# Open-frame underwater vehicle on a tether

## Who needs it, and why
- A start-up runs field courses in lake and harbour survey for colleges. It needs its first vehicles in students' hands this season.
- Students repair the vehicle with hand tools, and add instruments without drilling it.

## What it must do
- Send live video from ahead, and from 40° up and down.
- Hold its place in a 0.5 m/s current, turn on the spot, and climb and sink under power.
- Pick up objects of 0.2 kg, up to 35 mm wide.
- Dive for an hour at half thrust on its own 11.1 V supply, charged in place.
- Come up by itself on a leak or a low battery. With power and tether both lost, come up within five days.

## Limits
- Depth 30 m, IP68, water at 2 to 30 °C. Mostly fresh water, some sea.
- Parked with its lamps upright: 1,150 long, 550 wide, 850 mm high, for the college trolley.
- Mass without ballast: aim for 24 kg. Ready to dive: 36 kg at most, for two people.
- Carrying points: 400 N at the front one, 330 N at the rear one, upward.
- Tether attachment: 650 N, pulling aft, for hauling out with a snatch.

## Must fit
- The colleges' tethers: two wires in a 6.4 mm jacket, with a separate strength member that ends in a shackle.
- Dive lamps on standard 25.4 mm ball mounts.

## Volume and cost
- Ten vehicles a year.
- Parts for €6,000 per vehicle. There is no budget for tooling, and details will change after each course.

The designer's answer:

**What the brief asks in numbers**

- 30 m of water is 0.3 MPa.
- A front of 0.364 × 0.432 m with a drag factor of 1 takes ½·1,000·0.157·0.5² = 20 N at 0.5 m/s, before the drag of tether, lamps and outboard thrusters.
- A submerged vehicle weighs what it displaces. With its frame and fittings this one displaces about 33 l, so the diving mass is about 32.6 kg, or 320 N. The 650 N haul is twice that.

**1. A frame that students can alter**

Welded tube or routed plastic panels would make a good frame, but each new instrument would need new holes. I use 20 mm T-slot rails: four of 610 mm and two skids of 914 mm, with M5 slot nuts. New instruments bolt to any free length of slot, without drilling. Two crossbars join the lower rails through 3 mm corner plates. The rear corners have plates above and below, because the tether pulls there.

**2. The camera hull lies across the vehicle**

A fore-and-aft tube with a flat window fails on view: a camera tilted 45° behind it sees only asin(sin 45°/1.33) = 32° in water. A dome would cure that, but is a costly formed part. A clear tube across the vehicle, with the camera tilting about the tube's own axis, meets the wall squarely at every angle and gives 45° each way.

The tube is cast acrylic, 203.2 outside, 6.35 thick and 304.8 long. It should buckle near 2.6·3,000·(6.35/203.2)^2.5/1.5 = 0.90 MPa, three times the working pressure.

**3. Caps held by one screw each**

Each aluminium cap has a square ring, squeezed 12% in a bored seat. Between 30 and 2 °C the acrylic shrinks (70 − 23)·10⁻⁶·192.5·28 = 0.25 mm more than the cap, whose spigot has 0.4 mm of play.

Long rods from cap to cap would need wider caps: the 216 mm flange stands only 6.4 mm beyond the tube. Instead an M8 screw presses on each cap's centre from an arm with a 40 × 10 aluminium spine. The relief valve opens at 0.05 bar, which pushes with 0.005·π/4·192.5² = 146 N. The spine bends 146·128³/(3·69,000·3,333) = 0.4 mm. The ring seals until the cap has moved 4.9 mm.

**4. A second hull for the battery**

The pack's shortest side is 85 mm, and only 73 mm is free behind the electronics tray. So the pack has an aluminium hull of its own, 152.4 mm across, between the rails behind the main hull. The pack hangs on the rear lid and draws out aft with it.

**5. Three thrusters**

- Two push fore and aft with 23 N each; together that is 46 N against the 20 N of drag.
- Between the rails they could stand only 226 − 97 = 129 mm apart, with the battery hull ahead of them. Outside the side plates they are 392 mm apart, and turn the vehicle with 23·0.392 = 9 N m.
- A 35 N thruster on the centreline draws through a 100 mm throat in the float. A fourth, for sideways motion, isn't asked for.

**6. Float, lifting and mass**

The float is 10.5 l of syntactic foam of 0.6 g/cm³ and lifts 10.5·0.4 = 4.2 kg. It is rigid enough to hold the lamp track: two 0.5 kg lamps leaning 250 mm out load the 264 × 20 mm seat with 2·4.9·250·6/(264·20²) = 0.14 MPa, and such foam bears over 5. Foam of 0.16 would save 4.6 kg dry, but at least as much steel would have to go back in before a dive. I keep the light grade for the trim block.

The lift ring and handle lie on either side of the centre of mass. At 330 N the nylon grip sees 330·39·6/(22·17²) = 12 MPa just behind its root.

**7. Coming up without help**

A 60 × 170 × 25 steel bar (2.0 kg) hangs on a small fork that slides on a deck. The servo only overcomes friction: 2·0.3·20·0.025 = 0.3 N m, against 1.0 rated. If everything is dead, a galvanic release in the weight's own suspension wastes through in about three days.

**8. Gripper and camera drives**

The hand's and the camera carrier's masses are estimates; the arm is level and in air.

| Axis | Needs | Servo, rated |
|---|---|---|
| Shoulder | 0.44 N m for 0.2 kg at 222 mm, 0.40 for hand and link | 1.0 N m |
| Wrist | 0.42 N m | 1.0 N m |
| Camera tilt | 0.12·9.81·0.07 = 0.08 N m | 0.4 N m |

The servos hold the pose under power. Each of these three joints has a horn on one side and an acetal bush on the other. At 0.84 N m a 2 × 21 mm link bar sees about 6 MPa. The jaws slide on two 5 mm stainless rods and open 40 mm.

**9. Power and cables**

The pack holds 11.1·24 = 266 Wh. All loads at their peak take about 60 A, behind a 70 A fuse. All cables to the main hull enter its starboard cap, by low right-angle plugs that end 182 mm from the centreline, level with the float's side. Two clamps on the side plate take their pull. The tether's strength member is shackled to a 3 mm stainless eye, so its socket takes none.

**Making ten a year**

- *Sintered nylon:* side plates, front rings, tray, palm and jaws. Bosses, hollows and seats cost nothing extra.
- *PETG, printed solid:* legs, brackets and clips, each with a flat face to print on.
- *Sawn stock:* rails, spines, tie rods and weights, with drilled and tapped holes only.
- *Laser-cut sheet:* corner plates, link bars, latch fork, tether eye and hull straps. Only the wrist bracket and the straps are bent.
- *Turned aluminium:* caps, lids and battery barrel. The acrylic tube is faced and bored.
- *Routed foam:* the float, in two set-ups, on a laser-cut plywood base.
- *Bought:* thrusters, servos, camera, computer, speed controllers, pack, connectors, lamp mounts, torches, warning label, seals and screws.

**Assembly and service**

1. Load the slot nuts. Join the lower rails and crossbars, then add gripper, legs, skids, trim plate and ballast bay.
2. Close the battery hull on the bench and strap it into its cradles.
3. Fit the tether anchor and eye, the side plates with their thrusters, and the upper rails.
4. Slide the tube through the side plates and screw on the front rings. Build the electronics on the starboard cap, slide them into the tube, close the port cap and fit the holders.
5. Bolt on the float with its thruster, then the lamps. Hang the trim weights at the pool.

For service, the starboard cap brings out all the main hull's electronics once its plugs and holder are off. Before each dive both hulls are pumped down by 0.3 bar to test the seals.

**Check against the brief**

- *View:* tilt met, 45° up and down. Live video over the two wires: to be tested.
- *Current, turning, climbing:* to be tested; 46 N against 20 N plus lamps, outboard thrusters and tether. 30 m of it across the current draws ½·1,000·30·0.0064·1.2·0.5² = 29 N, about half of it on the vehicle.
- *Gripping:* 40 mm opening, met. 0.2 kg: to be tested; 0.84 of 1.0 N m at the worst pose.
- *One hour:* to be tested. Half thrust takes about 0.35·500 + 10 = 185 W, which gives 1.4 h. Charging in place: met, through the capped socket in the rear lid.
- *Coming up:* to be tested, the release also in the coldest lake water against the five days. The dropped weight leaves about 2 kg of lift, which saves a leaking hull but not a flooded main hull. That stays open: the drop weight must grow to about 8 kg, which stays within the 36 kg only with a float of 0.16 foam, or the start-up has to say whether hauling in by the tether will do.
- *30 m, IP68, temperature:* to be tested, the servos above all.
- *Size:* met. 1,018 mm with the gripper straight, 489 wide, and at most 780 high with the lamps upright.
- *24 kg without ballast:* missed, at about 29.3 kg. Before the design is released, the start-up has to accept that or choose a float of 0.16 foam. This would still miss, at 29.3 − 4.6 = 24.7 kg plus a firmer seat for the lamps, and needs over 5 kg more steel at the pool.
- *36 kg ready to dive:* not shown yet. The estimate is 32.6 kg in fresh water and about 33.6 with the sea's extra trim weights; to be weighed.
- *Carrying and hauling loads:* to be proof-tested. The tether eye has 8 mm of steel beyond its hole, which sees 650/(2·8·3) = 14 MPa in shear.
- *Tether:* two pins and a 12 mm hole for the shackle are there; the colleges' plug and shackle sizes have to be asked for.
- *Lamp balls:* met, 25.4 mm.
- *Adding instruments:* met for those with their own cells, which bolt to the slots. Missed for wired ones: every port is taken, so the port cap must get a spare.
- *Repair with hand tools:* met for screwed parts; missed for the gripper's leads, whose splice is potted. Every vehicle therefore comes with a complete spare gripper on its own cable and plug, which students can change with hand tools; a single servo still needs soldering and potting. The battery hull's three cables are potted into their penetrators too; ready-potted spares must join the list of parts.
- *Ten a year without tooling:* met.
- *This season:* not shown; delivery times have to be asked of the suppliers.
- *€6,000:* not costed, nor is the spare gripper; both need quotes before release. Stock rails, printed parts, the plain tube and three thrusters serve it.

Known weak spots: lifted by the handle alone, the vehicle hangs steeply nose down. Its 32.6 kg can then swing into someone's legs, so two people must lift it, one at each point. A label on the grip warns against lifting by it alone. The ring is too small for a hand, so every vehicle comes with a clip-on hand strap, which is taken off before a dive; it has to be tried at 400 N before the first course. Sea water needs three more trim weights. Each day's diving needs a new release, in the sea one with a thicker neck. The model has neither the spare gripper nor the hand strap, so both must be added to its list of parts when ordering. It still has the float of 0.6 foam; for a lighter one, the lamps' seat and a place for the extra steel have to be worked out.

design.py (build123d, millimetres) builds the pieces and their assembly, and ends with product, the parts list, where each made piece names the folder of its shop programs. Part 1 of 4:

FILE: design.py
"""An open-frame, tethered scout-class underwater vehicle. x runs aft, y to starboard."""

from collections import defaultdict
from math import cos, hypot, radians, sin, sqrt, tan

from build123d import *


# Frame of 20-series T-slot profile, slot 6
RAIL, RAIL_CORNER, RAIL_BORE, RAIL_CORE = 20, 1.5, 4.2, 7.8
SLOT_W, SLOT_LIP, SLOT_ROOM, SLOT_SIDE = 6, 1.8, 11, 1.6
RAIL_L, SKID_L, SKID_X = 610, 914, -195
RAIL_Y, TUBE_Z, RAIL_RISE = 123, 244, 120
INNER_Y, OUTER_Y = RAIL_Y - RAIL / 2, RAIL_Y + RAIL / 2
LOW_Z, TOP_Z = TUBE_Z - RAIL_RISE, TUBE_Z + RAIL_RISE
LOW_X, TOP_X = -36, 5
CROSSBAR_X = (LOW_X - RAIL / 2, LOW_X + RAIL_L + RAIL / 2)
CORNER_T, CORNER_W, CORNER_HOLES = 3, 19, (21, 57)
DRAIN_D = 4  # through the crossbars, in line with the bores of the lower rails
CLIP_ROOM, CLIP_AT, CLIP_W, CLIP_T, CLIP_WALL = (14, 30), (18, 22), 8, 7, 2
ROD_D, ROD_AT, ROD_THREAD = 6.35, (-49, -102), 9

# Clearance holes, counterbores, pilots for tapping screws, heat-set inserts (thread: length)
CLEAR = {3: 3.4, 4: 4.5, 5: 5.5, 6: 6.6, 8: 9}
COUNTERBORE = {3: 6.2, 4: 7.6, 5: 9.5}
PILOT, SMALL_PILOT = 2.3, 1.7
INSERT_L = {3: 6, 4: 8}
FIT = 0.2
NUTS = {3: (5.5, 2.4, 4), 4: (7, 3.2, 5), 5: (8, 4.7, 6.2)}  # ISO 10511: across flats, thread, height

# Side plates, rings and legs; heights are from the tube's axis, the legs' from the floor
PLATE_T, REAR_T, LEG_T, PLATE_HALF = 13, 7, 9, RAIL_RISE + RAIL / 2
SPLIT_TOP, SPLIT_LOW, FRONT_END = TOP_X, -57, 183
FRONT_WINDOW = ((72, 102, 5), (122, 52, 8), (158, 52, 8), (158, 102, 8))
FRONT_SCREWS = {-1: (36, 80, 124, 168), 1: (80, 124, 168)}
RING_R, RING_GRIP, RING_EDGE = 125, 12, 2
RING_SCREWS = ((SPLIT_TOP, 124), (SPLIT_TOP, 113.5), (SPLIT_LOW, -111))
RING_MOUTHS = (-13, -36)  # the two upper counterbores are open to the rim ahead of these, so that their lips end blunt, 2 thick or more
RING_CROWN = ((SPLIT_TOP, 60), (SPLIT_TOP, PLATE_HALF), (-14, PLATE_HALF, 12), (-56, 111))
RING_LUG = ((SPLIT_LOW, -60), (-94, -60), (-94, -106, 8), (-66, -PLATE_HALF, 8), (SPLIT_LOW, -PLATE_HALF))
REAR_START, REAR_END, REAR_TOE, SCOOP_X, SCOOP_R = 323, 550, 562, 277, 77
REAR_WINDOW = ((345, 98, 4), (458, 44, 19), (458, 98, 19))
REAR_SCREWS = {-1: (370, 413, 456, 499, 542), 1: (370, 413, 499, 542)}
PAD_X, PAD_L, PAD_W, PAD_H, PAD_EDGE, PAD_HOLE = 482, 130, 54, 4, 3.5, 20
REAR_SPARE_HOLES = ((377, 17), (377, -17), (446, 36), (446, -36))
LEG_X = (0, 443)
LEG = ((-30, 134, 2), (114, 134, 8), (124, 120, 8), (116, 2, 4), (24, 2, 4))
LEG_WINDOWS = (((4, 108, 3), (58, 108, 3), (66, 28, 4), (42, 28, 4)), ((78, 108, 3), (106, 108, 3), (99, 28, 4), (85, 28, 4)))
LEG_TOP_SCREWS, LEG_FOOT_SCREWS = (0, 46, 92), (44, 96)
TIP_W, TIP_PEG = 22, 12
NOSE_TIP = ((0, -10), (20, -10, 12), (44, 14, 2), (42, 23, 2), (24, 20, 2), (21, 11), (0, 11))
TAIL_TIP = ((0, -10), (8, -10, 4), (22, 4, 2), (22, 11, 1), (0, 11))
END_CAP = ((0, -10), (5, -10, 3), (5, 11, 3), (0, 11))

# Main hull: 8 inch cast acrylic tube, a square ring on each cap
TUBE_OD, TUBE_ID, TUBE_L = 203.2, 190.5, 304.8
TUBE_SEAT, SEAT_L = 192.5, 14  # each end is bored 0.1 plus, and cleans up in tube that is 1.5 off in size or roundness
LEAD_L, LEAD_ANGLE = 2.5, 15  # lead-in of every seal seat
CAP_D, CAP_T, CAP_EDGE = 216, 12.7, 1
SPIGOT_D, SPIGOT_L = TUBE_SEAT - 2 * FIT, 13  # room for the tube to shrink in cold water
SEAL, GROOVE_D, GROOVE_W, GROOVE = 3.4, 186.5, 4.6, 4  # stretches an AS568-263 ring by 1.5% and squeezes it by 12%
CAP_Y = TUBE_L / 2 + CAP_T
ADAPTER_R, ADAPTER_FLANGE_R, ADAPTER_GAP = 107, 113, 0.7
SPONGE_W, SPONGE_T, SPONGE_SQUEEZE = 14, 3, 1  # lines adapter rings and hull straps, and takes up the spread of the tubes
JACK_R, JACK_ANGLES, JACK_L = 99, (75, 255), 20
PEG_X, PEG_D, PEG_L, PEG_HOLE = 84, 8, 7, (8.5, 6.5)  # clocks cap and camera to the frame
PLUG_R, PLUG_ANGLES = 50, (120, 210)
PORT_THREAD, POWER_THREAD, PORT_PITCH, PORT_DEPTH, PORT_STEM, PORT_BORE = 10, 20, 1.5, 17, 14, 6.5  # bulkhead fittings
PLUG_D, PLUG_RISE, PLUG_H, PLUG_AXIS, BOOT_D, BOOT_L = 16, 12, 17, 11.5, 9, 16  # low right-angle plugs, no further out than the float; their outlets swivel, and point aft
PORTS = {"tether": (31, 75), "lift": (48, 62), "starboard": (62, 48), "port": (74, 32), "depth": (38, 36), "latch": (74, -32), "gripper": (62, -48), "power": (41, -68)}
CABLE_D, THIN_CABLE_D, SERVO_LEAD_D, CABLE_SQUEEZE = 6.4, 4, 2.6, 0.4  # polyurethane jackets
CORD_X, CORD_W, CORD_T, CORD_SCREWS = 170, 14, 9, (51, 101)  # two clamps take the cables' pull off the plugs
CORD_WAYS = {1: {"port": (60, CABLE_D), "starboard": (69, CABLE_D), "lift": (78, CABLE_D), "tether": (87, CABLE_D)},  # above and below the tube's axis: height, cable
             -1: {"latch": (58, THIN_CABLE_D), "gripper": (66, CABLE_D), "leak": (74, THIN_CABLE_D), "plus": (82, CABLE_D), "minus": (91, CABLE_D)}}
SINK_X, SINK_W, SINK_L, SINK_SCREWS, SINK_THREAD = 52, 30, 60, 7, 8  # leads the speed controllers' heat into the starboard cap
BLOCK_X, BLOCK_W, BLOCK_T, BLOCK_LOBE = (115, 180), 88, 21, (9, 9, 7)  # each lobe: width, height, radius
HOLDER_W, HOLDER_T, HOLDER_END, HOLDER_DISC = 44, 15, 174, 72
HOLDER_RIB_R, HOLDER_RIB_H = 10, 18
HOLDER_BOLTS = ((128, 14), (128, -14), (162, 14), (162, -14))
HOLDER_Y = OUTER_Y + PLATE_T + BLOCK_T
SPINE_X, SPINE_W, SPINE_T = (-14, 170), 40, 10  # flat bar in each holder arm: a cap gives under 1 mm at the relief valve's 146 N, and seals for 4.9
TIE_ROD_AF, TIE_ROD_SEAT, TIE_ROD_THREAD = 10, 2, 11  # hexagon bars join the two holders behind the tube, so that the side plates don't bend

# Float and what is let into it
FLOAT_Z, FLOAT_T, FLOAT_W, FLOAT_X = TOP_Z + RAIL / 2, 58, 364, (-28, 598)
FLOAT_EDGE, FLOAT_CORNER, NOTCH_R = 24, 40, 43
DECK_Z = FLOAT_Z + FLOAT_T
FLOAT_BOLT_X, SLEEVE_D, SLEEVE_L, SLEEVE_EDGE, STANDOFF_D = (51, 248, 475), 16, 44, 0.5, 10
BASE_T, BASE_X, BASE_W, BASE_CORNER = 6, (10, 545), 304, 25
INTAKE_X, THROAT_D, LINER_WALL, LINER_T = 248, 100, 4, 22
LINER_R, LINER_TAPER, LINER_END = 78, 15, 90
MOUTH_RADII = (54, 64, 86, 77, 75, 75, 75)
TOP_PLATE_L, TOP_PLATE_W, TOP_PLATE_DROP = 148, 270, 10
HANDLE_BOLT, HANDLE_H, HANDLE_SEAT, GRIP_W = (60, 66), 25, 13, 22
HANDLE_SECTION = ((44, 0), (88, 0), (74, HANDLE_H, 3), (44, HANDLE_H, 3))
HANDLE_FRONT = ((-102, 0), (102, 0), (82, HANDLE_H, 3), (-82, HANDLE_H, 3))
GRIP = ((46, 16), (74, 16), (86, 33, 20), (189, 33, 2), (189, 47, 2), (143, 47), (143, 50, 1), (62, 50, 30))
GRIP_TEETH, GRIP_PITCH = 9, 8
LABEL = (38, 18, 0.8)  # on the flat end of the grip: lifted by the handle alone, the vehicle swings nose down
LIFT_X, LIFT_PLATE, LIFT_HOLES, LIFT_DISH = 96, (90, 76, 2), (72, 58), (64, 11)
LIFT_RING_R, LIFT_WIRE, LIFT_HINGE = 22, 6, (-21, -6)
TRACK_X, TRACK_L = 158, 264
TRIM_X, TRIM_Y, TRIM_W, TRIM_T = (390, 565), 65, 80, 54  # lifts the stern and the side with the cables; cut to length in the pool

# Lamps on 25.4 mm dive-arm balls
BALL_D, BALL_Z, BALL_PITCH, NECK_D = 25.4, 35, 36, 10
BALL_FOOT, BALL_SCREWS, BALL_RING = (22, 50, 11), 36, (21, 2.5)
CLAMP_W, CLAMP_GAP, CLAMP_T = 28, 19, 5.5
WHEEL_D, WHEEL_T, WHEEL_HUB = 52, 11, 12
ARM_L, ARM_D, ARM_TUBE, BLADE_T, BLADE_R = 163, 19, (22, 127), 9, 11
TORCH_W, TORCH_H, TORCH_Z, TORCH_X = 40, 62, 47, (-44, 28)
TORCH_HEAD_D, TORCH_HEAD_UP, TORCH_FRONT = 45, 10, -82
TORCH_COLLAR, TORCH_RIBS = (30, 42), 12
BAND_W, BAND_WALL, FORK_T, EAR_T, EAR_H, EAR_GAP = 22, 4, 6, 5, 13, 2
# base y, clamp's turn, clamp's lean, arm's lean across, arm's lean aft, arm's twist, head's pitch
LAMPS = {"port": (-110, 10, 42, 14, 12, -21, -31), "starboard": (110, 20, 60, -34, -23, 7, 8)}
# how far base, arm and head turn from there, until the torch meets the vehicle or its cables
LAMP_RANGES = {"port": ((-70, 60), (-85, 120), (-70, 130)), "starboard": ((-95, 40), (-25, 100), (-105, 95))}

# Thrusters: 76 mm propeller, four M3 on a 19 mm square
NOZZLE_D, PROP_D, POD_D, FOOT_H, FOOT_HOLES = 97, 76, 40, 52, 19
REAR_THRUSTER_X, LIFT_THRUSTER_Z = 522, 300  # the rear pair stands in open water on the pads, 392 apart
BRACKET_HOLES, BRACKET_T, BRACKET_W, GUSSET_T = 84, 8, 114, 5

# Battery hull: 6 x 3/8 inch tube, turned down between two collars
HULL_OD, HULL_ID, HULL_X, HULL_L = 152.4, 133.4, 355, 152
HULL_SEAT, WAIST_D, COLLAR_L = 134.5, 140, 16  # seats bored H8
LID_T, LID_SPIGOT, LID_PCD, LID_THREAD = 8, 10, 144, 10
LID_GROOVE_D, LID_GROOVE_W, LID_GROOVE = 130.4, 3.4, 3  # squeezes the O-ring by 18%
FRONT_POCKET, REAR_POCKET = (122, 12), (100, 8)
LID_PORTS = {"switch": (0, 38), "charge": (-33, 18), "vent": (33, 18), "relief": (0, 4), "minus": (-16, -30), "plus": (16, -30), "leak": (38, -12)}
CELL_PITCH, PACK_EDGE, PACK_L = 19.5, 11, 85  # 18650 cells in holders, in rows of 4, 5, 6, 5 and 4 under their protection board
CUP_PLAY, CUP_WALL, CUP_POSTS = 0.5, 2, (24, 102)
FUSE_PLATE_R, FUSE_PLATE_T, FUSE_PAD, FUSE_SCREWS, FUSE_LEGS, FUSE_LEG_L = 66, 4, 5, 56, (56, 104), 38
CRADLE_T, SHOULDER_Z, STRAP_SCREW_Y = 14, -29, 80
CRADLE_X = (HULL_X + COLLAR_L + FIT + CRADLE_T / 2, HULL_X + HULL_L - COLLAR_L - FIT - CRADLE_T / 2)  # each cradle stops a collar
CRADLE = ((OUTER_Y, -110), (OUTER_Y, -97), (112, -97, 4), (108, -76, 10), (99, -60, 10), (99, SHOULDER_Z, 2))
STRAP_T, STRAP_BEND, STRAP_END = 0.8, 2, 87
STRAP_R = WAIST_D / 2 + SPONGE_T - SPONGE_SQUEEZE
ANCHOR_W, ANCHOR_H, ANCHOR_T, RELIEF_D, RELIEF_THREAD = 70, 16, 10, 25.4, 16  # low enough for the rear lid to draw out over it
EYE_T, EYE_SCREWS, EYE_X, EYE_D = 3, (-26, 0, 26), 24, 12  # takes the shackle of the tether's strength member

# Standard servo, 40 x 20, holes 48 x 10; heights from the underside of its lugs
SERVO_L, SERVO_W, SERVO_SHAFT, SERVO_HOLES = 40, 20, 10, (48, 10)
SERVO_BELOW, SERVO_ABOVE, SERVO_LUG, SERVO_IDLER = 27, 9, 2.5, 28.8
HORN_Z, HORN_T, HORN_D, HORN_HOLES = 16, 3, 20, 14
BUSH_D, BUSH_BORE, BUSH_L, BUSH_FLANGE = 5, 3.2, 2.4, (8, 1)
SHEET_T = 2

# Tray and camera; x from the tube's axis
TRAY_X, TRAY_T, TRAY_H, CHEEK_T = 16, 6, 148, 6
CHEEK_Y = TUBE_L / 2 - SPIGOT_L
TRAY_Y = CHEEK_Y - CHEEK_T
TRAY_FLOAT = 2  # the port cheek stands clear of its cap by this, for the prints' spread and their growth when warm
TRAY_ENDS = {-1: TRAY_FLOAT - TRAY_Y, 1: TRAY_Y}
CHEEK_R, CHEEK_SCREWS, LUG_W, LUG_AT, LUG_RECESS = 94.2, (3, 78), 26, (121, 53), (11, 1.5)
RIB_R, RIB_Y, RIB_T, RIB_SCREW = 66, 60, 6, (73, 56)
SWING_Y, SWING_T, SWING_END, SWING_SCREWS = RIB_Y + RIB_T + SERVO_LUG - HORN_Z, 4, 9, 16
BAR_X, BAR_T, BAR_L, BAR_W = 68, 4, 256, 18
BOARD_T, LIGHT_BOARD, LENS_D, CAMERA_HOLES, CAMERA_BOSS = 1.6, (144, 30), 14, 22, 4
BAR_SCREW_Y = SWING_Y - SWING_END / 2
STRIP_L, STRIP_W = 54, 8
LIGHT_PLUG, STRIP_PLUG = (22, -9), (65, -5)
TRAY_PAD, TRAY_CABLE_D, PAD_SCREWS = (40, 22, 3, 60), 12, ((12, 63), (-14, 63), (-14, 54))
SPARE_INSERTS = ((102, 53), (102, -53), (-102, 53), (-102, -53), (113, -13), (-113, -13), (74, 33), (74, -21), (-74, -21), (-19, 36), (-19, -36))
TIE_SLOTS = ((32, 59, 18), (32, 66, 18), (32, -59, 18), (32, -66, 18), (-49, 38, 14), (-49, -38, 14), (-80, -12, 16))  # y, z, length
TIE_WINDOWS, TIE_RECESS = ((-30, 38), (-30, -38)), (9, 17, 1.5)
PROBE = (18, 8, 3)
BOX_Y, BOX, BOX_WALL, BOX_EAR, BOX_LID_T = -74, (98, 64, 42), 2.4, 37, 2.5
COMPUTER, COMPUTER_HOLES, COMPUTER_Z = (86, 55), (76, 46), 9
USB_MOUTH, NETWORK_MOUTH, HEADER_AT = (43, -9, 5.5), (-43.5, 8, 8), (22, 24.5, 10)
USB_SHELL, NETWORK_SHELL, HEADER_PINS = (12, 4.5, 9), (11.7, 8, 14), (8, 1, 6)  # USB-A, RJ45 and four pins at 2.54
CONTACT_GRIP = 0.04
CONTROLLER_Y, CONTROLLER, CONTROLLER_HOLES, CONTROLLER_BOSS = 33, (86, 104), (78, 96), 8
# the controller's plugs: place on the board
SOCKETS = {"computer": (-24, 46), "tilt": (-8, 46), "depth": (8, 46), "latch": (24, 46), "lift": (37, 33), "starboard": (37, 21), "port": (37, -21), "leak": (37, -33),
           "battery leak": (24, -34), "lights": (12, -34), "supply": (-27, -46), "shoulder": (-2, -46), "wrist": (12, -46), "jaws": (26, -46)}
MODULE_HOLES, ADAPTER_AT = 44, (-42, 58)
SHELF_T, SHELF_LEG, SHELF_LEG_D = 3, 18, 7  # carries the fuse block over the controller
BUS, BUS_Y, BUS_H, BUS_BAR_T, BUS_EAR, BUS_SCREWS = (85, 60, 32), 30, 12, 1.5, 4, ((-37, 2), (37, 2))  # two-pole four-way fuse block
BUS_ROW, BUS_PITCH, BUS_FEEDS, BUS_RETURNS = 20, 16, {"plus": -34, "minus": -17}, (-2, 10, 22, 34)  # M5 studs for the feeds, M4 for returns and outlets
BUS_WAYS = [(k - 1.5) * BUS_PITCH for k in range(4)]
LUGS = {4: (8, 0.8, 5.4, 18), 5: (11, 1.2, 8, 22)}  # ring lugs for 2.5 and 10 mm2, by stud: width, thickness, barrel, length

# Gripper; the hand's x runs from the wrist to the fingertips
SHOULDER, LINK_L, LINK_W, LINK_GAP, HAND_PITCH = (-40, 86), 85, 21, 45, 30
TIE_L, TIE_SCREWS = 26, 14
MOUNT, MOUNT_SCREWS, MOUNT_WALL = (56, 104, 11), 84, 16
MOUNT_LUG, MOUNT_LUG_AT = (12, 8, 21), (24, -31)
SPLICE, SPLICE_AT, SPLICE_ENTRY, SPLICE_JOINT = (31, 22, 9.4), (27.5, 38), 19, (27, 8, 6)  # a well in the mount, in which cable and servo leads are joined and potted
LEAD_WAY, LEAD_AT, LEAD_FOOT, LEAD_HOLE = (5.6, 3), 6.3, 2, (50, -27)  # the servo leads' tunnel on the link, and their eye in the palm
LUG_Y = HORN_Z - LINK_GAP / 2
WRIST_WALL, WRIST_FLANGE, WRIST_BEND, TAB_EDGE = (-19, 39, -14), (58, 20), 2, 2
WRIST_SCREWS, WRIST_HOLES = ((22, 7), (8, 7)), ((-4, 7, 5), (-12, 2, 2.5), (-12, 13, 2.5), (15, 1, 2.5), (15, 14, 2.5))
PALM_Z, PALM_T, PALM_X, PALM_W, PALM_SCREWS = 13, 4, (41, 100), 110, ((50, 2), (50, 14))
PALM_LIP, PALM_STRIP, CENTRE_SCREWS = (3, 11), (19, 6.5), (87.5, 94)  # front lip and the thick strip behind it: width, depth
GUIDE_D, GUIDE_X, GUIDE_Z, GUIDE_L = 5, 91.5, (5.7, -6.3), 105  # two rods under the palm
ROD_BLOCK_T, ROD_BLOCK_SCREW = 6.4, 85
CRANK_X, CRANK_R, CRANK_ANGLE, JAW_LINK_L, JAW_LINK_W = 70, 12, 120, 28, 9
CRANK_Z = PALM_Z - HORN_Z
JAW_W, JAW_WALL, JAW_TIP, JAW_PIN_Y, JAW_PLAY = 28, 4.5, 152, 19.1, 0.4
JAW_SLEEVE, JAW_EYE = 15.5, 16  # a sleeve reaches so far past the middle, and an eye begins so far from it: 43.5 of guide, which would lock at a friction of 0.9
JAW_HOOK, JAW_LEDGE, LEDGE_SCREW = (9, 27, 2.6), 11, (120, 25)
JAW_PAD, JAW_PAD_Z = (22, 2, 10), 11.5
JAW_PIN = CRANK_R * cos(radians(CRANK_ANGLE)) + sqrt(JAW_LINK_L**2 - (CRANK_R * sin(radians(CRANK_ANGLE))) ** 2)

# Drop weight and its latch, hidden behind the tube; heights from the top of the lower rails
BAY_X, BAY_DECK, BAY_WALL, BAY_SCREWS, SEAT_T = 72, 7, 4, 40, 6
WEIGHT, WEIGHT_PLAY = (60, 170, 25), 0.7  # 60 x 25 bright flat bar
LINK_D, LINK_SHANK, LINK_HOLE = 6, 6, 12  # the weight hangs by the stainless head of a galvanic timed release
ANODE_L, ANODE_NECK = 12, (2.5, 4)  # only the neck is bare: it bears 1.2 kN when new, and wastes against the head
LINK_FOOT, LINK_THREAD = (10, 3), (8, 10)  # the plastic foot keeps the anode from the steel
BAY_WINDOW, BAY_STOP = (30, 7), 10  # the neck is flushed and seen through the skirts; two stops keep the weight from rocking on it
FINGER_R, FINGER_W, FINGER_T, FINGER_ARC = 25, 21, 3, (-28, 36)  # a fork that slides on the deck, so the servo carries no load
PIN_D, PIN_L, PIN_Y, PIN_RING = 5, 75, 13, (10, 1)  # the safety pin lies under the weight, and is pulled at the water's edge
TRIM_WEIGHT, TRIM_WEIGHTS, TRIM_PITCH = (30, 47, 30), 4, 51  # 30 mm square bar; each takes 0.28 kg of lift, comes off downward and fits any rail; sea water asks for three more
TRIM_PLATE_X, CLINCH = 16, (6.4, 0.9, 8.7, 2)  # M5 clinch nut: shank and its length, body and its height

LOW = (Align.CENTER, Align.CENTER, Align.MIN)
HIGH = (Align.CENTER, Align.CENTER, Align.MAX)
SIDES = (-1, 1)


def outline(corners):
    """A polygon whose corners are (x, y) or (x, y, radius)."""
    area = sum(a[0] * b[1] - a[1] * b[0] for a, b in zip(corners, [*corners[1:], corners[0]]))
    with BuildSketch() as face:
        Polygon(*[c[:2] for c in corners[:: 1 if area > 0 else -1]], align=None)
        for x, y, radius in (c for c in corners if len(c) > 2):
            fillet(face.vertices().sort_by_distance((x, y, 0))[0], radius)
    return face.sketch


def flipped(corners):
    return [(c[0], -c[1], *c[2:]) for c in corners]


def polar(radius, angle):
    return radius * cos(radians(angle)), radius * sin(radians(angle))


def grid(across, along, x=0, y=0):
    return [(x + i * across / 2, y + j * along / 2) for i in SIDES for j in SIDES]


SERVO_SCREWS = grid(*SERVO_HOLES, x=SERVO_L / 2 - SERVO_SHAFT)
SERVO_WINDOW = (SERVO_L + 0.6, SERVO_W + 0.6)


# ---------------------------------------------------------------- frame

def rail_corners():
    """The T-slot section, corner by corner."""
    half, lip, core = RAIL / 2, RAIL / 2 - SLOT_LIP, RAIL_CORE / 2
    floor = SLOT_ROOM / 2 - (lip - SLOT_SIDE - core)
    slot = [(half, SLOT_W / 2), (lip, SLOT_W / 2), (lip, SLOT_ROOM / 2), (lip - SLOT_SIDE, SLOT_ROOM / 2), (core, floor)]
    side, corners = [*flipped(slot), *slot[::-1], (half, half, RAIL_CORNER)], []
    for _ in range(4):
        corners += side
        side = [(-c[1], c[0], *c[2:]) for c in side]
    return corners


def profile(length):
    with BuildPart() as bar:
        with BuildSketch():
            add(outline(rail_corners()))
            Circle(RAIL_BORE / 2, mode=Mode.SUBTRACT)
        extrude(amount=length)
    return bar.part


def make_rail():
    return profile(RAIL_L)


def make_skid():
    return profile(SKID_L)


def make_crossbar():
    with BuildPart() as bar:
        add(profile(2 * OUTER_Y))
        with Locations(*[Plane((0, 0, OUTER_Y + side * RAIL_Y), z_dir=(1, 0, 0)) for side in SIDES]):
            Hole(DRAIN_D / 2)
    return bar.part


def make_lamp_track():
    return profile(TRACK_L)


def make_corner_plate():
    half, end = CORNER_W / 2, CORNER_HOLES[1] + RAIL / 2
    with BuildPart() as plate:
        with BuildSketch():
            add(outline([(-half, -half, 2), (end, -half, 3), (end, half, 3), (half, half), (half, end, 3), (-half, end, 3)]))
            with Locations(*[p for d in CORNER_HOLES for p in ((d, 0), (0, d))]):
                Circle(CLEAR[5] / 2, mode=Mode.SUBTRACT)
        extrude(amount=CORNER_T)
    return plate.part


def make_cable_clip():
    """A hoop that is hooked over the cables, which run along x; once it is screwed down, the rail closes it."""
    (width, height), near, far = CLIP_ROOM, CLIP_AT[0] - CLIP_W / 2, CLIP_AT[0] + CLIP_W / 2
    inner, outer = width / 2, width / 2 + CLIP_WALL
    with BuildPart() as clip:
        with BuildSketch(Plane.YZ.offset(near)):
            add(outline([(-outer, 0), (outer, 0), (outer, height + CLIP_WALL, 7), (-outer, height + CLIP_WALL, 7)]))
            add(outline([(-inner, 0), (inner, 0), (inner, height, 5), (-inner, height, 5)]), mode=Mode.SUBTRACT)
        extrude(amount=CLIP_W)
        extrude(outline([(-inner, -inner, 3), (near - 10, -inner), (near, 10 - inner), (far, 10 - inner), (far, outer), (-inner, outer, 3)]), CLIP_T)
        Hole(CLEAR[5] / 2)
    return clip.part


def cable_clamp(row):
    """Squeezes each cable's jacket against the starboard front plate, which is z = 0; y is the height from the tube's axis."""
    with BuildPart() as clamp:
        with BuildSketch():
            with Locations((0, row * sum(CORD_SCREWS) / 2)):
                RectangleRounded(CORD_W, CORD_SCREWS[1] - CORD_SCREWS[0] + 10, 3)
            with Locations(*[(0, row * height) for height in CORD_SCREWS]):
                Circle(CLEAR[4] / 2, mode=Mode.SUBTRACT)
        extrude(amount=CORD_T)
        with BuildSketch(Plane.YZ):
            for height, d in CORD_WAYS[row].values():
                with Locations((row * height, 0)):
                    SlotOverall(2 * (d - CABLE_SQUEEZE), d, rotation=90)
        extrude(amount=CORD_W / 2, both=True, mode=Mode.SUBTRACT)
    return clamp.part


def make_upper_cable_clamp():
    return cable_clamp(1)


def make_lower_cable_clamp():
    return cable_clamp(-1)


def make_cross_rod():
    with BuildPart() as rod:
        Cylinder(ROD_D / 2, 2 * OUTER_Y)
        with Locations(Plane.XY.offset(OUTER_Y), Plane(origin=(0, 0, -OUTER_Y), z_dir=(0, 0, -1))):
            Hole(3 / 2, ROD_THREAD)
            Hole(2.5 / 2, ROD_THREAD + 2)
    return rod.part


CORD_HOLES = [(0, row * height) for row in SIDES for height in CORD_SCREWS]


def side_plate_front(side):
    """Cradles the tube from behind; its inner face is z = 0."""
    with BuildPart() as plate:
        with BuildSketch():
            add(outline([(SPLIT_LOW, -PLATE_HALF), (FRONT_END, -PLATE_HALF, 10), (FRONT_END, PLATE_HALF, 10), (SPLIT_TOP, PLATE_HALF), (SPLIT_TOP, 60), (SPLIT_LOW, -60)]))
            Circle(ADAPTER_R + FIT, mode=Mode.SUBTRACT)
            add([outline(FRONT_WINDOW), outline(flipped(FRONT_WINDOW))], mode=Mode.SUBTRACT)
            with Locations(*[(x, row * RAIL_RISE) for row, xs in FRONT_SCREWS.items() for x in xs], *HOLDER_BOLTS):
                Circle(CLEAR[5] / 2, mode=Mode.SUBTRACT)
        extrude(amount=PLATE_T)
        with Locations((*ROD_AT, PLATE_T)):
            CounterBoreHole(CLEAR[3] / 2, COUNTERBORE[3] / 2, 4)
        with Locations(*[Plane((x, y, PLATE_T / 2), z_dir=(-1, 0, 0)) for x, y in RING_SCREWS]):
            Cylinder(5 / 2, INSERT_L[4] + 2, align=HIGH, mode=Mode.SUBTRACT)
        with BuildSketch():
            with Locations(*HOLDER_BOLTS):
                RegularPolygon(TIE_ROD_AF / 2 + FIT, 6, major_radius=False)
        extrude(amount=TIE_ROD_SEAT, mode=Mode.SUBTRACT)  # keeps the tie rods from turning
        if side > 0:
            with Locations(*[(CORD_X, y, PLATE_T) for _, y in CORD_HOLES]):
                Hole(5 / 2, INSERT_L[4] + 2)
            mirror(about=Plane.XY, mode=Mode.REPLACE)
    return plate.part


def make_port_front_plate():
    return side_plate_front(-1)


def make_starboard_front_plate():
    return side_plate_front(1)


def make_front_ring():
    with BuildPart() as ring:
        with BuildSketch():
            Circle(RING_R)
            add([outline(RING_CROWN), outline(RING_LUG)])
            add(outline([(SPLIT_LOW, -140), (140, -140), (140, 140), (SPLIT_TOP, 140), (SPLIT_TOP, 60), (SPLIT_LOW, -60)]), mode=Mode.SUBTRACT)
            Circle(ADAPTER_R + FIT, mode=Mode.SUBTRACT)
        extrude(amount=PLATE_T / 2, both=True)
        rim = [e for e in ring.edges().filter_by(Plane.XY) if hypot(e.center().X, e.center().Y) > ADAPTER_R + 1 and round(e.center().X) not in (SPLIT_LOW, SPLIT_TOP)]
        fillet(rim, RING_EDGE)
        with Locations(*[Plane((x - RING_GRIP, y, 0), z_dir=(-1, 0, 0)) for x, y in RING_SCREWS]):
            Cylinder(CLEAR[4] / 2, RING_GRIP, align=HIGH, mode=Mode.SUBTRACT)
            Cylinder(COUNTERBORE[4] / 2, 70, align=LOW, mode=Mode.SUBTRACT)
        with Locations(*[(x, y) for x, (_, y) in zip(RING_MOUTHS, RING_SCREWS)]):
            Box(RING_R, RING_GRIP, COUNTERBORE[4], align=(Align.MAX, Align.MIN, Align.CENTER), mode=Mode.SUBTRACT)
    return ring.part


def side_plate_rear(side):
    """Carries a thruster on its raised pad, and lets its cable through; its inner face is z = 0."""
    toe = [(REAR_TOE, -PLATE_HALF, 4), (REAR_TOE, RAIL - PLATE_HALF, 4), (REAR_END, RAIL - PLATE_HALF, 6)]
    with BuildPart() as plate:
        with BuildSketch():
            add(outline([(REAR_START, -PLATE_HALF, 3), *toe, (REAR_END, PLATE_HALF, 6), (REAR_START, PLATE_HALF, 3)]))
            with Locations((SCOOP_X, 0)):
                Circle(SCOOP_R, mode=Mode.SUBTRACT)
            add([outline(REAR_WINDOW), outline(flipped(REAR_WINDOW))], mode=Mode.SUBTRACT)
            with Locations(*[(x, row * RAIL_RISE) for row, xs in REAR_SCREWS.items() for x in xs]):
                Circle(CLEAR[5] / 2, mode=Mode.SUBTRACT)
            with Locations(*REAR_SPARE_HOLES):
                Circle(CLEAR[3] / 2, mode=Mode.SUBTRACT)
        extrude(amount=REAR_T)
        with BuildSketch(Plane.XY.offset(REAR_T)):
            with Locations((PAD_X, 0)):
                Ellipse(PAD_L / 2, PAD_W / 2)
        extrude(amount=PAD_H)
        fillet(plate.edges().group_by(Axis.Z)[-1], PAD_EDGE)
        with Locations((PAD_X, 0)):
            Hole(PAD_HOLE / 2)
        with Locations((REAR_SPARE_HOLES[-1][0], 0)):
            Hole(CLEAR[6] / 2)
        with Locations(*[Plane((x, y, 0), z_dir=(0, 0, -1)) for x, y in grid(FOOT_HOLES, FOOT_HOLES, REAR_THRUSTER_X)]):
            CounterBoreHole(CLEAR[3] / 2, COUNTERBORE[3] / 2, PAD_H)  # thruster foot
        if side > 0:
            mirror(about=Plane.XY, mode=Mode.REPLACE)
    return plate.part


def make_port_rear_plate():
    return side_plate_rear(-1)


def make_starboard_rear_plate():
    return side_plate_rear(1)


def make_leg():
    with BuildPart() as leg:
        with BuildSketch():
            add(outline(LEG))
            add([outline(window) for window in LEG_WINDOWS], mode=Mode.SUBTRACT)
            with Locations(*[(x, LOW_Z) for x in LEG_TOP_SCREWS], *[(x, RAIL / 2) for x in LEG_FOOT_SCREWS]):
                Circle(CLEAR[5] / 2, mode=Mode.SUBTRACT)
        extrude(amount=LEG_T / 2, both=True)
    return leg.part


def skid_tip(side_view):
    """A peg is bonded into the skid's bore, and a key into its top and bottom slots."""
    with BuildPart() as tip:
        extrude(Plane.XZ * outline(side_view), TIP_W / 2, both=True)
        with BuildSketch(Plane.YZ):
            Circle((RAIL_BORE - 0.1) / 2)
            with GridLocations(0, RAIL - 5, 1, 2):
                Rectangle(SLOT_W - 2 * FIT, 4)
        extrude(amount=-TIP_PEG)
        chamfer(tip.edges().group_by(Axis.X)[0], 0.5)
    return tip.part


def make_nose_tip():
    return skid_tip(NOSE_TIP)


def make_tail_tip():
    return skid_tip(TAIL_TIP)


def make_crossbar_cap():
    return skid_tip(END_CAP)


# ---------------------------------------------------------------- main hull

def lead_mouth(seat):
    return seat + 2 * LEAD_L * tan(radians(LEAD_ANGLE))


def tube_section(outside, bore, seat, length, waist=()):
    """Half the section of a hull's tube, with a seal seat in each end."""
    end = length / 2
    half = [*waist, (outside / 2, end), (lead_mouth(seat) / 2, end), (seat / 2, end - LEAD_L), (seat / 2, end - SEAT_L), (bore / 2, end - SEAT_L)]
    return outline([*half, *flipped(half)[::-1]])


def make_main_tube():
    with BuildPart() as tube:
        revolve(Plane.XZ * tube_section(TUBE_OD, TUBE_ID, TUBE_SEAT, TUBE_L), Axis.Z)
    return tube.part


def plug_section(flange_d, flange_t, spigot_d, spigot_l, groove_d, groove_w, groove):
    """Half the section of a cap or lid: the flange stands on z = 0, the grooved spigot hangs below."""
    flange, spigot, floor = flange_d / 2, spigot_d / 2, groove_d / 2
    lands = [(spigot, -groove), (floor, -groove), (floor, -groove - groove_w), (spigot, -groove - groove_w)]
    return outline([(0, flange_t), (flange - CAP_EDGE, flange_t), (flange, flange_t - CAP_EDGE), (flange, 0), (spigot, 0), *lands,
                    (spigot, CAP_EDGE - spigot_l), (spigot - CAP_EDGE, -spigot_l), (0, -spigot_l)])


def end_cap(ports, inner_screws=()):
    """ports: x, y and thread."""
    with BuildPart() as cap:
        revolve(Plane.XZ * plug_section(CAP_D, CAP_T, SPIGOT_D, SPIGOT_L, GROOVE_D, GROOVE_W, GROOVE), Axis.Z)
        with Locations(*[(*polar(JACK_R, angle), 0) for angle in JACK_ANGLES]):
            Cylinder(4 / 2, CAP_T, align=LOW, mode=Mode.SUBTRACT)
        with Locations((PEG_X, 0, CAP_T)):
            Hole(PEG_HOLE[0] / 2, PEG_HOLE[1])
        for x, y, size in ports:
            with Locations((x, y, CAP_T)):
                CounterBoreHole((size - PORT_PITCH) / 2, size / 2, PORT_DEPTH)
        for x, y in inner_screws:
            with Locations(Plane((x, y, -SPIGOT_L), z_dir=(0, 0, -1))):
                CounterBoreHole(3.3 / 2, 4 / 2, LID_THREAD + 2, LID_THREAD + 4)
    return cap.part


PLUGS = [(*polar(PLUG_R, angle), PORT_THREAD) for angle in PLUG_ANGLES]
CABLE_PORTS = [(x, -z, POWER_THREAD if name == "power" else PORT_THREAD) for name, (x, z) in PORTS.items()]
CHEEK_HOLES = [(CHEEK_SCREWS[0], side * CHEEK_SCREWS[1]) for side in SIDES]
SINK_HOLES = [(-SINK_SCREWS, side * SINK_SCREWS) for side in SIDES]
INNER_SCREWS = [*CHEEK_HOLES, *[(SINK_X + x, y) for x, y in SINK_HOLES]]


def make_port_cap():
    return end_cap(PLUGS)


def make_starboard_cap():
    return end_cap(CABLE_PORTS, INNER_SCREWS)


SINK_FACES = {"lift": (0, -1), "starboard": (1, 0), "port": (0, 1)}
SINK_SEATS = {name: Plane((u * SINK_W / 2, v * SINK_W / 2, -SINK_L / 2), x_dir=(0, 0, 1), z_dir=(u, v, 0)) for name, (u, v) in SINK_FACES.items()}
MODULE_EARS = [(side * MODULE_HOLES / 2, 0) for side in SIDES]


def make_heat_sink():
    """Its end at z = 0 lies on the cap; three sides each carry a speed controller."""
    with BuildPart() as sink:
        Box(SINK_W, SINK_W, SINK_L, align=HIGH)
        with Locations(*SINK_HOLES):
            Hole(CLEAR[4] / 2)
        with Locations(*SINK_SEATS.values()):
            with Locations(*MODULE_EARS):
                CounterBoreHole(2.5 / 2, 3 / 2, SINK_THREAD, SINK_THREAD + 2)
    return sink.part


ADAPTER_L, LINING_R = TUBE_L / 2 - OUTER_Y, TUBE_OD / 2 + SPONGE_T - SPONGE_SQUEEZE


def make_adapter_ring():
    bore, seat, end, rim = TUBE_OD / 2 + ADAPTER_GAP, PLATE_T + FIT, ADAPTER_L, (ADAPTER_L - SPONGE_W) / 2 - FIT
    with BuildPart() as ring:
        revolve(Plane.XZ * outline([(bore + 1, 0), (ADAPTER_R - 1, 0), (ADAPTER_R, 1), (ADAPTER_R, seat), (ADAPTER_FLANGE_R, seat), (ADAPTER_FLANGE_R, end - 1), (ADAPTER_FLANGE_R - 1, end),
                                    (bore, end), (bore, end - rim), (LINING_R, end - rim), (LINING_R, rim), (bore, rim), (bore, 1)]), Axis.Z)
    return ring.part


def make_holder_block():
    """Rises in two rounded lobes on each side."""
    foot, (width, height, radius) = BLOCK_W / 2, BLOCK_LOBE
    half = [(0, foot), (height, foot, radius), (height, foot - width), (2 * height, foot - width, radius), (2 * height, foot - 2 * width), (BLOCK_T, HOLDER_W / 2 + 1)]
    with BuildPart() as block:
        extrude(Plane((BLOCK_X[1], 0, 0), x_dir=(0, 0, 1), z_dir=(-1, 0, 0)) * outline([*half, *flipped(half)[::-1]]), BLOCK_X[1] - BLOCK_X[0])
        with Locations(*HOLDER_BOLTS):
            Hole(CLEAR[5] / 2)
    return block.part


def make_holder_arm():
    """Reaches over the cap, on a spine that is bonded into its underside; a peg keeps the cap from turning."""
    with BuildPart() as arm:
        with BuildSketch():
            Circle(HOLDER_DISC / 2)
            add(outline([(0, -HOLDER_W / 2), (HOLDER_END, -HOLDER_W / 2, 4), (HOLDER_END, HOLDER_W / 2, 4), (0, HOLDER_W / 2)]))
        extrude(amount=HOLDER_T - 3)
        fillet(arm.edges().group_by(Axis.Z)[-1], 3)
        with Locations((0, 0, HOLDER_T - 3)):
            Cone(HOLDER_DISC / 2 - 4, HOLDER_DISC / 2 - 12, 3, align=LOW)
        start, end = HOLDER_DISC / 2 - 16, HOLDER_END - 4
        with BuildSketch(Plane.XY.offset(HOLDER_RIB_H - HOLDER_RIB_R)):
            with Locations(((start + end) / 2, 0)):
                SlotOverall(end - start, 2 * HOLDER_RIB_R)
            split(bisect_by=Plane.XZ)
        revolve(axis=Axis((0, 0, HOLDER_RIB_H - HOLDER_RIB_R), (1, 0, 0)), revolution_arc=-180)
        Hole(CLEAR[8] / 2)
        with Locations((sum(SPINE_X) / 2, 0)):
            Box(SPINE_X[1] - SPINE_X[0] + 4 * FIT, SPINE_W + 2 * FIT, SPINE_T, align=LOW, mode=Mode.SUBTRACT)
        with Locations((PEG_X, 0, SPINE_T)):
            Cylinder(PEG_D / 2, SPINE_T + PEG_L, align=HIGH)
        chamfer(arm.edges().group_by(Axis.Z)[0], 1)
        with Locations(*HOLDER_BOLTS):
            Hole(BUTTON_HEADS[5][0] / 2 + 2 * FIT)
    return arm.part


def make_holder_spine():
    """The holder screw runs in its tip and presses on the cap's centre; half a turn past touching gives about 100 N."""
    with BuildPart() as spine:
        with Locations((sum(SPINE_X) / 2, 0)):
            Box(SPINE_X[1] - SPINE_X[0], SPINE_W, SPINE_T, align=LOW)
        Hole(8 / 2)
        with Locations((PEG_X, 0)):
            Hole(PEG_HOLE[0] / 2)
        with Locations(*HOLDER_BOLTS):
            Hole(CLEAR[5] / 2)
    return spine.part


TIE_ROD_END = OUTER_Y + TIE_ROD_SEAT


def make_tie_rod():
    with BuildPart() as rod:
        with BuildSketch():
            RegularPolygon(TIE_ROD_AF / 2, 6, major_radius=False)
        extrude(amount=TIE_ROD_END, both=True)
        with Locations(*[Plane((0, 0, side * TIE_ROD_END), z_dir=(0, 0, side)) for side in SIDES]):
            CounterBoreHole(4.2 / 2, 5 / 2, TIE_ROD_THREAD, TIE_ROD_THREAD + 2)
    return rod.part


# ---------------------------------------------------------------- float

FLOAT_BOLTS = [(x, side * RAIL_Y) for x in FLOAT_BOLT_X for side in SIDES]
HANDLE_BOLTS = [(HANDLE_BOLT[0], side * HANDLE_BOLT[1]) for side in SIDES]
LIFT_BOLTS = grid(*LIFT_HOLES, LIFT_X)


def float_plan(play=0):
    front, stern, half, radius = FLOAT_X[0] - play, FLOAT_X[1] + play, FLOAT_W / 2 + play, FLOAT_CORNER + play
    return outline([(front, -half, radius), (stern, -half), (stern, half), (front, half, radius)])


def base_plan(play=0):
    half, radius = BASE_W / 2 + play, BASE_CORNER + play
    return outline([(x, y, radius) for x, y in ((BASE_X[0] - play, -half), (BASE_X[1] + play, -half), (BASE_X[1] + play, half), (BASE_X[0] - play, half))])


def liner_plan(play=0):
    """Round in front, widening aft to the handle's feet."""
    nose, end = (LINER_R + play) / sin(radians(LINER_TAPER)), LINER_END + play
    half = (nose + end) * tan(radians(LINER_TAPER))
    return outline([(-nose, 0, LINER_R + play), (end, -half, 7 + play), (end, half, 7 + play)])

def make_float():
    with BuildPart() as body:
        extrude(float_plan(), FLOAT_T)
        fillet(body.edges().group_by(Axis.Z)[0] + body.edges().group_by(Axis.Z)[-1], FLOAT_EDGE)
        extrude(base_plan(FIT), BASE_T, mode=Mode.SUBTRACT)
        extrude(Pos(INTAKE_X, 0, FLOAT_T) * liner_plan(FIT), -LINER_T, mode=Mode.SUBTRACT)
        with Locations((FLOAT_X[1], 0)):
            Hole(NOTCH_R)
        with Locations((INTAKE_X, 0)):
            Hole(THROAT_D / 2 + LINER_WALL + FIT)
        with Locations(*FLOAT_BOLTS, *[(INTAKE_X + x, y) for x, y in HANDLE_BOLTS]):
            Hole(SLEEVE_D / 2)
        with Locations(*LIFT_BOLTS):
            Hole((STANDOFF_D + FIT) / 2)
        with BuildSketch(Plane.XY.offset(FLOAT_T)):
            with Locations((TRACK_X, 0)):
                SlotCenterToCenter(TRACK_L, RAIL + FIT, rotation=90)
        extrude(amount=-RAIL, mode=Mode.SUBTRACT)
        with BuildSketch(Plane.XY.offset(FLOAT_T)):
            with Locations((LIFT_X, 0)):
                RectangleRounded(LIFT_PLATE[0] + 2 * FIT, LIFT_PLATE[1] + 2 * FIT, 3.5)
        extrude(amount=-LIFT_PLATE[2], mode=Mode.SUBTRACT)
        with Locations((LIFT_X, 0, FLOAT_T)):
            Hole(LIFT_DISH[0] / 2 + 1, LIFT_DISH[1] + 1)
    return body.part


def make_float_base():
    with BuildPart() as base:
        with BuildSketch():
            add(base_plan())
            with Locations((INTAKE_X, 0)):
                RectangleRounded(TOP_PLATE_L + 2 * FIT, TOP_PLATE_W + 2 * FIT, 4, mode=Mode.SUBTRACT)
            with Locations(*[p for p in FLOAT_BOLTS if p[0] != INTAKE_X], *LIFT_BOLTS):
                Circle(CLEAR[5] / 2, mode=Mode.SUBTRACT)
        extrude(amount=BASE_T)
    return base.part


def make_trim_block():
    with BuildPart() as block:
        Box(TRIM_X[1] - TRIM_X[0], TRIM_W, TRIM_T)
    return block.part


def make_top_plate():
    with BuildPart() as plate:
        with BuildSketch():
            RectangleRounded(TOP_PLATE_L, TOP_PLATE_W, 4)
        extrude(amount=BASE_T)
        with BuildSketch():
            Circle(THROAT_D / 2 + 15)
            with GridLocations(0, 2 * INNER_Y - 13, 1, 2):
                Rectangle(TOP_PLATE_L - 8, 12)  # ribs that locate it between the rails
        extrude(amount=-TOP_PLATE_DROP)
        Hole(THROAT_D / 2)
        with Locations(*HANDLE_BOLTS, (0, RAIL_Y), (0, -RAIL_Y)):
            Hole(CLEAR[5] / 2)
        with Locations(*[(x, y, -TOP_PLATE_DROP) for x, y in grid(BRACKET_HOLES, BRACKET_HOLES)]):
            Cylinder(5 / 2, INSERT_L[4] + 2, align=LOW, mode=Mode.SUBTRACT)
    return plate.part


def make_intake_liner():
    """A bell mouth that runs from the round throat out to the D-shaped rim."""
    depth, throat = FLOAT_T - BASE_T, THROAT_D / 2
    radii = [*MOUTH_RADII, *MOUTH_RADII[-2:0:-1]]
    with BuildPart() as liner:
        extrude(liner_plan(), -LINER_T)
        Cylinder(throat + LINER_WALL, depth, align=HIGH)
        with Locations(*HANDLE_BOLTS):
            Cylinder((SLEEVE_D - FIT) / 2, depth, align=HIGH)
        for angle in range(0, 76, 15):
            flare, rise = (1 - cos(radians(angle))) / (1 - cos(radians(75))), sin(radians(angle)) / sin(radians(75))
            with BuildSketch(Plane.XY.offset((LINER_T + 6) * (rise - 1) + 0.3)):
                with BuildLine():
                    Spline(*[polar(throat - 0.5 + (r - throat + 1) * flare, 30 * i) for i, r in enumerate(radii)], periodic=True)
                make_face()
        loft(mode=Mode.SUBTRACT)
        Hole(throat)
        with Locations(*HANDLE_BOLTS):
            Hole(CLEAR[5] / 2)
    return liner.part


def make_handle():
    """A bridge over the back of the intake, and a toothed grip that points aft."""
    with BuildPart() as handle:
        extrude(Plane.XZ * outline(HANDLE_SECTION), HANDLE_FRONT[1][0], both=True)
        extrude(Plane.YZ * outline(HANDLE_FRONT), LINER_END, mode=Mode.INTERSECT)
        extrude(Plane.YZ * outline([(-58, 0), (58, 0), (46, 11, 10), (-46, 11, 10)]), HANDLE_BOLT[0] + 4, mode=Mode.SUBTRACT)
        with BuildSketch(Plane.XY.offset(HANDLE_SEAT)):
            with Locations(*[(x, 0.7 * y) for x, y in HANDLE_BOLTS]):
                SlotOverall(56, 13, rotation=90)
        extrude(amount=HANDLE_H, mode=Mode.SUBTRACT)
        extrude(Plane.XZ * outline(GRIP), GRIP_W / 2, both=True)
        with Locations(*[(GRIP[3][0] - GRIP_PITCH * (i + 1), 0, GRIP[3][1]) for i in range(GRIP_TEETH)]):
            Box(GRIP_PITCH / 2, GRIP_W, 5, mode=Mode.SUBTRACT)
        with Locations(*HANDLE_BOLTS):
            Hole(CLEAR[5] / 2)
    return handle.part


def make_bolt_sleeve():
    """Keeps the bolt's load off the foam."""
    with BuildPart() as sleeve:
        Cylinder((SLEEVE_D - FIT) / 2, SLEEVE_L, align=LOW)
        chamfer(sleeve.edges().sort_by(Axis.Z)[0], SLEEVE_EDGE)
        Hole(CLEAR[5] / 2)
    return sleeve.part


STANDOFF_L = FLOAT_T - BASE_T - LIFT_PLATE[2]
PINCH_Z = TORCH_Z + TORCH_H / 2 + BAND_WALL + EAR_H / 2


def make_torch_bracket():
    """A slit band round the torch, on a fork that straddles the arm's blade."""
    half, fork = BAND_W / 2, BLADE_T + 2 * FORK_T
    with BuildPart() as bracket:
        with BuildSketch(Plane.YZ):
            with Locations((0, TORCH_Z)):
                SlotOverall(TORCH_H + 2 * BAND_WALL, TORCH_W + 2 * BAND_WALL, rotation=90)
            with Locations((0, PINCH_Z - 1)):
                Rectangle(2 * EAR_T + EAR_GAP, EAR_H + 2)
        extrude(amount=half, both=True)
        extrude(Plane.XZ * outline([(-half, 22), (-half, -5), (-5, -half), (5, -half), (half, -5), (half, 22)]), fork / 2, both=True)
        with BuildSketch(Plane.YZ):
            with Locations((0, TORCH_Z)):
                SlotOverall(TORCH_H, TORCH_W, rotation=90)
            with Locations((0, PINCH_Z)):
                Rectangle(EAR_GAP, 2 * EAR_H)
            Rectangle(BLADE_T, 2 * BLADE_R + 2)
        extrude(amount=half, both=True, mode=Mode.SUBTRACT)
        with Locations(Plane.XZ):
            Hole(CLEAR[6] / 2)
            with Locations((0, PINCH_Z)):
                Hole(CLEAR[4] / 2)
    return bracket.part


# ---------------------------------------------------------------- thruster bracket, battery hull, tether, ballast

def make_thruster_bracket():
    """Hangs under the top plate; the thruster's foot is screwed to its front wall."""
    wall, half = -FOOT_H - REAR_T, BRACKET_W / 2
    foot = LIFT_THRUSTER_Z - FLOAT_Z + TOP_PLATE_DROP
    with BuildPart() as bracket:
        extrude(outline([(wall, -half), (THROAT_D / 2 + 3, -half, 8), (THROAT_D / 2 + 3, half, 8), (wall, half)]), -BRACKET_T)
        extrude(Plane.YZ.offset(wall) * outline([(-half, 0), (-half, foot + 16), (-20, foot - 18, 6), (20, foot - 18, 6), (half, foot + 16), (half, 0)]), REAR_T)
        for y in (-half + GUSSET_T, half):
            extrude(Plane.XZ.offset(-y) * outline([(-FOOT_H, -BRACKET_T), (-FOOT_H, foot + 16), (40, -BRACKET_T)]), GUSSET_T)
        Cylinder(THROAT_D / 2, BRACKET_T, align=HIGH, mode=Mode.SUBTRACT)
        with GridLocations(BRACKET_HOLES, BRACKET_HOLES, 2, 2):
            Hole(CLEAR[4] / 2)
        with Locations(*[Plane((-FOOT_H, y, z), z_dir=(1, 0, 0)) for y, z in grid(FOOT_HOLES, FOOT_HOLES, 0, foot)]):
            Hole(CLEAR[3] / 2)
    return bracket.part


LID_SCREWS = [polar(LID_PCD / 2, 45 + 90 * i) for i in range(4)]
LID_JACKS = [polar(LID_PCD / 2, angle) for angle in (0, 180)]  # two of the lid's own screws, run in here, push it off


def make_hull_barrel():
    collar = HULL_L / 2 - COLLAR_L
    with BuildPart() as barrel:
        revolve(Plane.XZ * tube_section(HULL_OD, HULL_ID, HULL_SEAT, HULL_L, [(WAIST_D / 2, collar), (HULL_OD / 2, collar)]), Axis.Z)
        with Locations(*[Plane((x, y, side * HULL_L / 2), z_dir=(0, 0, side)) for x, y in LID_SCREWS for side in SIDES]):
            CounterBoreHole(3.3 / 2, 4 / 2, LID_THREAD, LID_THREAD + 2)
    return barrel.part


def hull_lid(pocket, ports=(), leg_screws=()):
    with BuildPart() as lid:
        revolve(Plane.XZ * plug_section(HULL_OD, LID_T, HULL_SEAT - FIT, LID_SPIGOT, LID_GROOVE_D, LID_GROOVE_W, LID_GROOVE), Axis.Z)
        with Locations(Plane((0, 0, -LID_SPIGOT), z_dir=(0, 0, -1))):
            Hole(pocket[0] / 2, pocket[1])
        with Locations(*LID_SCREWS):
            Hole(CLEAR[4] / 2)
        with Locations(*LID_JACKS):
            Hole(4 / 2)
        for port in ports:
            with Locations(port):
                Hole(PORT_THREAD / 2)
        for x, y in leg_screws:
            with Locations(Plane((x, y, -LID_SPIGOT), z_dir=(0, 0, -1))):
                CounterBoreHole(3.3 / 2, 4 / 2, LID_THREAD, LID_THREAD + 2)
    return lid.part


def make_front_lid():
    return hull_lid(FRONT_POCKET)


def make_rear_lid():
    """Pack, fuse and all their wiring hang on this lid, and draw out aft with it."""
    return hull_lid(REAR_POCKET, LID_PORTS.values(), grid(*FUSE_LEGS))


def pack_plan(play=0):
    wide, narrow, high = 2.5 * CELL_PITCH, 1.5 * CELL_PITCH, sqrt(3) * CELL_PITCH
    with BuildSketch() as plan:
        add(outline([(wide, 0), (narrow, high), (-narrow, high), (-wide, 0), (-narrow, -high), (narrow, -high)]))
        offset(amount=PACK_EDGE + play)
    return plan.sketch


def make_battery_cup():
    height = CUP_WALL + PACK_L
    with BuildPart() as cup:
        with BuildSketch():
            add(pack_plan(CUP_PLAY + CUP_WALL))
            with GridLocations(*CUP_POSTS, 2, 2):
                Circle(4.5)
        extrude(amount=height)
        extrude(Pos(0, 0, height) * pack_plan(CUP_PLAY), -PACK_L, mode=Mode.SUBTRACT)
        with Locations(*[(x, y, height) for x, y in grid(*CUP_POSTS)]):
            Hole(PILOT / 2, 11)
    return cup.part


def make_fuse_plate():
    """Closes the cup, rides in the barrel's bore, and stands on the rear lid by four legs; the pack's leads come through its windows."""
    with BuildPart() as plate:
        with BuildSketch():
            Circle(FUSE_PLATE_R)
            with Locations((0, -26), (0, 26)):
                SlotOverall(84, 22, mode=Mode.SUBTRACT)
            with GridLocations(*CUP_POSTS, 2, 2):
                Circle(CLEAR[3] / 2, mode=Mode.SUBTRACT)
        extrude(amount=FUSE_PLATE_T)
        with BuildSketch(Plane.XY.offset(FUSE_PLATE_T)):
            SlotCenterToCenter(FUSE_SCREWS, 16)
        extrude(amount=FUSE_PAD)
        with Locations(*[(side * FUSE_SCREWS / 2, 0, FUSE_PLATE_T + FUSE_PAD) for side in SIDES]):
            Hole(PILOT / 2, 8.2)
        with GridLocations(*FUSE_LEGS, 2, 2):
            Cylinder(6, FUSE_PLATE_T + FUSE_LEG_L, align=LOW)
            Hole(CLEAR[4] / 2)
    return plate.part


def make_hull_cradle():
    foot = CRADLE[0][1]
    half = [(92, foot + 12, 12), (104, foot), *CRADLE]
    with BuildPart() as cradle:
        with BuildSketch():
            add(outline([*half, *[(-c[0], *c[1:]) for c in half[::-1]]]))
            Circle(WAIST_D / 2, mode=Mode.SUBTRACT)
        extrude(amount=CRADLE_T / 2, both=True)
        with BuildSketch(Plane.XY.offset(CRADLE_T / 2)):
            add(outline([(x, y, 4) for x, y in ((-92, foot + 19), (92, foot + 19), (92, SHOULDER_Z - 19), (-92, SHOULDER_Z - 19))]))
            Circle(HULL_OD / 2 + 1, mode=Mode.SUBTRACT)
        extrude(amount=4 - CRADLE_T, mode=Mode.SUBTRACT)  # hollow behind
        with Locations(*[Plane((side * RAIL_Y, foot + PLATE_T, 0), z_dir=(0, 1, 0)) for side in SIDES]):
            Hole(CLEAR[5] / 2)
        with Locations(*[Plane((side * STRAP_SCREW_Y, SHOULDER_Z, 0), z_dir=(0, 1, 0)) for side in SIDES]):
            Hole(5 / 2, INSERT_L[4] + 4)
    return cradle.part


def make_hull_strap():
    inner, outer = STRAP_R, STRAP_R + STRAP_T
    half = [(inner, 0), (inner, SHOULDER_Z, STRAP_BEND + STRAP_T), (STRAP_END, SHOULDER_Z), (STRAP_END, SHOULDER_Z + STRAP_T), (outer, SHOULDER_Z + STRAP_T, STRAP_BEND), (outer, 0)]
    with BuildPart() as strap:
        with BuildSketch(Plane.YZ):
            Circle(outer)
            Circle(inner, mode=Mode.SUBTRACT)
            split(bisect_by=Plane.XZ, keep=Keep.BOTTOM)
            add([outline(half), outline([(-c[0], *c[1:]) for c in half])])
        extrude(amount=SPONGE_W / 2, both=True)
        with GridLocations(0, 2 * STRAP_SCREW_Y, 1, 2):
            Hole(CLEAR[4] / 2)
    return strap.part


def make_tether_anchor():
    """Holds the tether's socket, which takes no pull."""
    half, top, ear = ANCHOR_W / 2, 2 * ANCHOR_H - 1, 16
    with BuildPart() as anchor:
        with GridLocations(0, ANCHOR_W - ear, 1, 2):
            Box(RAIL, ear, PLATE_T, align=LOW)
            Hole(CLEAR[5] / 2)
        extrude(Plane.YZ.offset(RAIL / 2) * outline([(ear - half, 0), (half - ear, 0), (half - ear, top, 14), (ear - half, top, 14)]), -ANCHOR_T)
        with Locations(Plane((0, 0, ANCHOR_H), z_dir=(1, 0, 0))):
            Hole(RELIEF_THREAD / 2 + FIT)
    return anchor.part


def make_tether_eye():
    """Bolted under the rear crossbar."""
    half = EYE_SCREWS[-1] + RAIL / 2
    with BuildPart() as eye:
        with BuildSketch():
            add(outline([(-RAIL / 2, -half, 3), (RAIL / 2, -half, 3), (EYE_X + 14, -11, 11), (EYE_X + 14, 11, 11), (RAIL / 2, half, 3), (-RAIL / 2, half, 3)]))
            with Locations(*[(0, y) for y in EYE_SCREWS]):
                Circle(CLEAR[5] / 2, mode=Mode.SUBTRACT)
            with Locations((EYE_X, 0)):
                Circle(EYE_D / 2, mode=Mode.SUBTRACT)
        extrude(amount=EYE_T)
    return eye.part


BAY_BOLTS = grid(BAY_SCREWS, 2 * RAIL_Y)
LATCH_Z = BAY_DECK + FINGER_T + HORN_Z
WEIGHT_TOP = BAY_DECK + FINGER_T - LINK_SHANK - ANODE_L - LINK_FOOT[1]
PIN_AT = (PIN_Y, WEIGHT_TOP - WEIGHT[2] - FIT - PIN_D / 2)
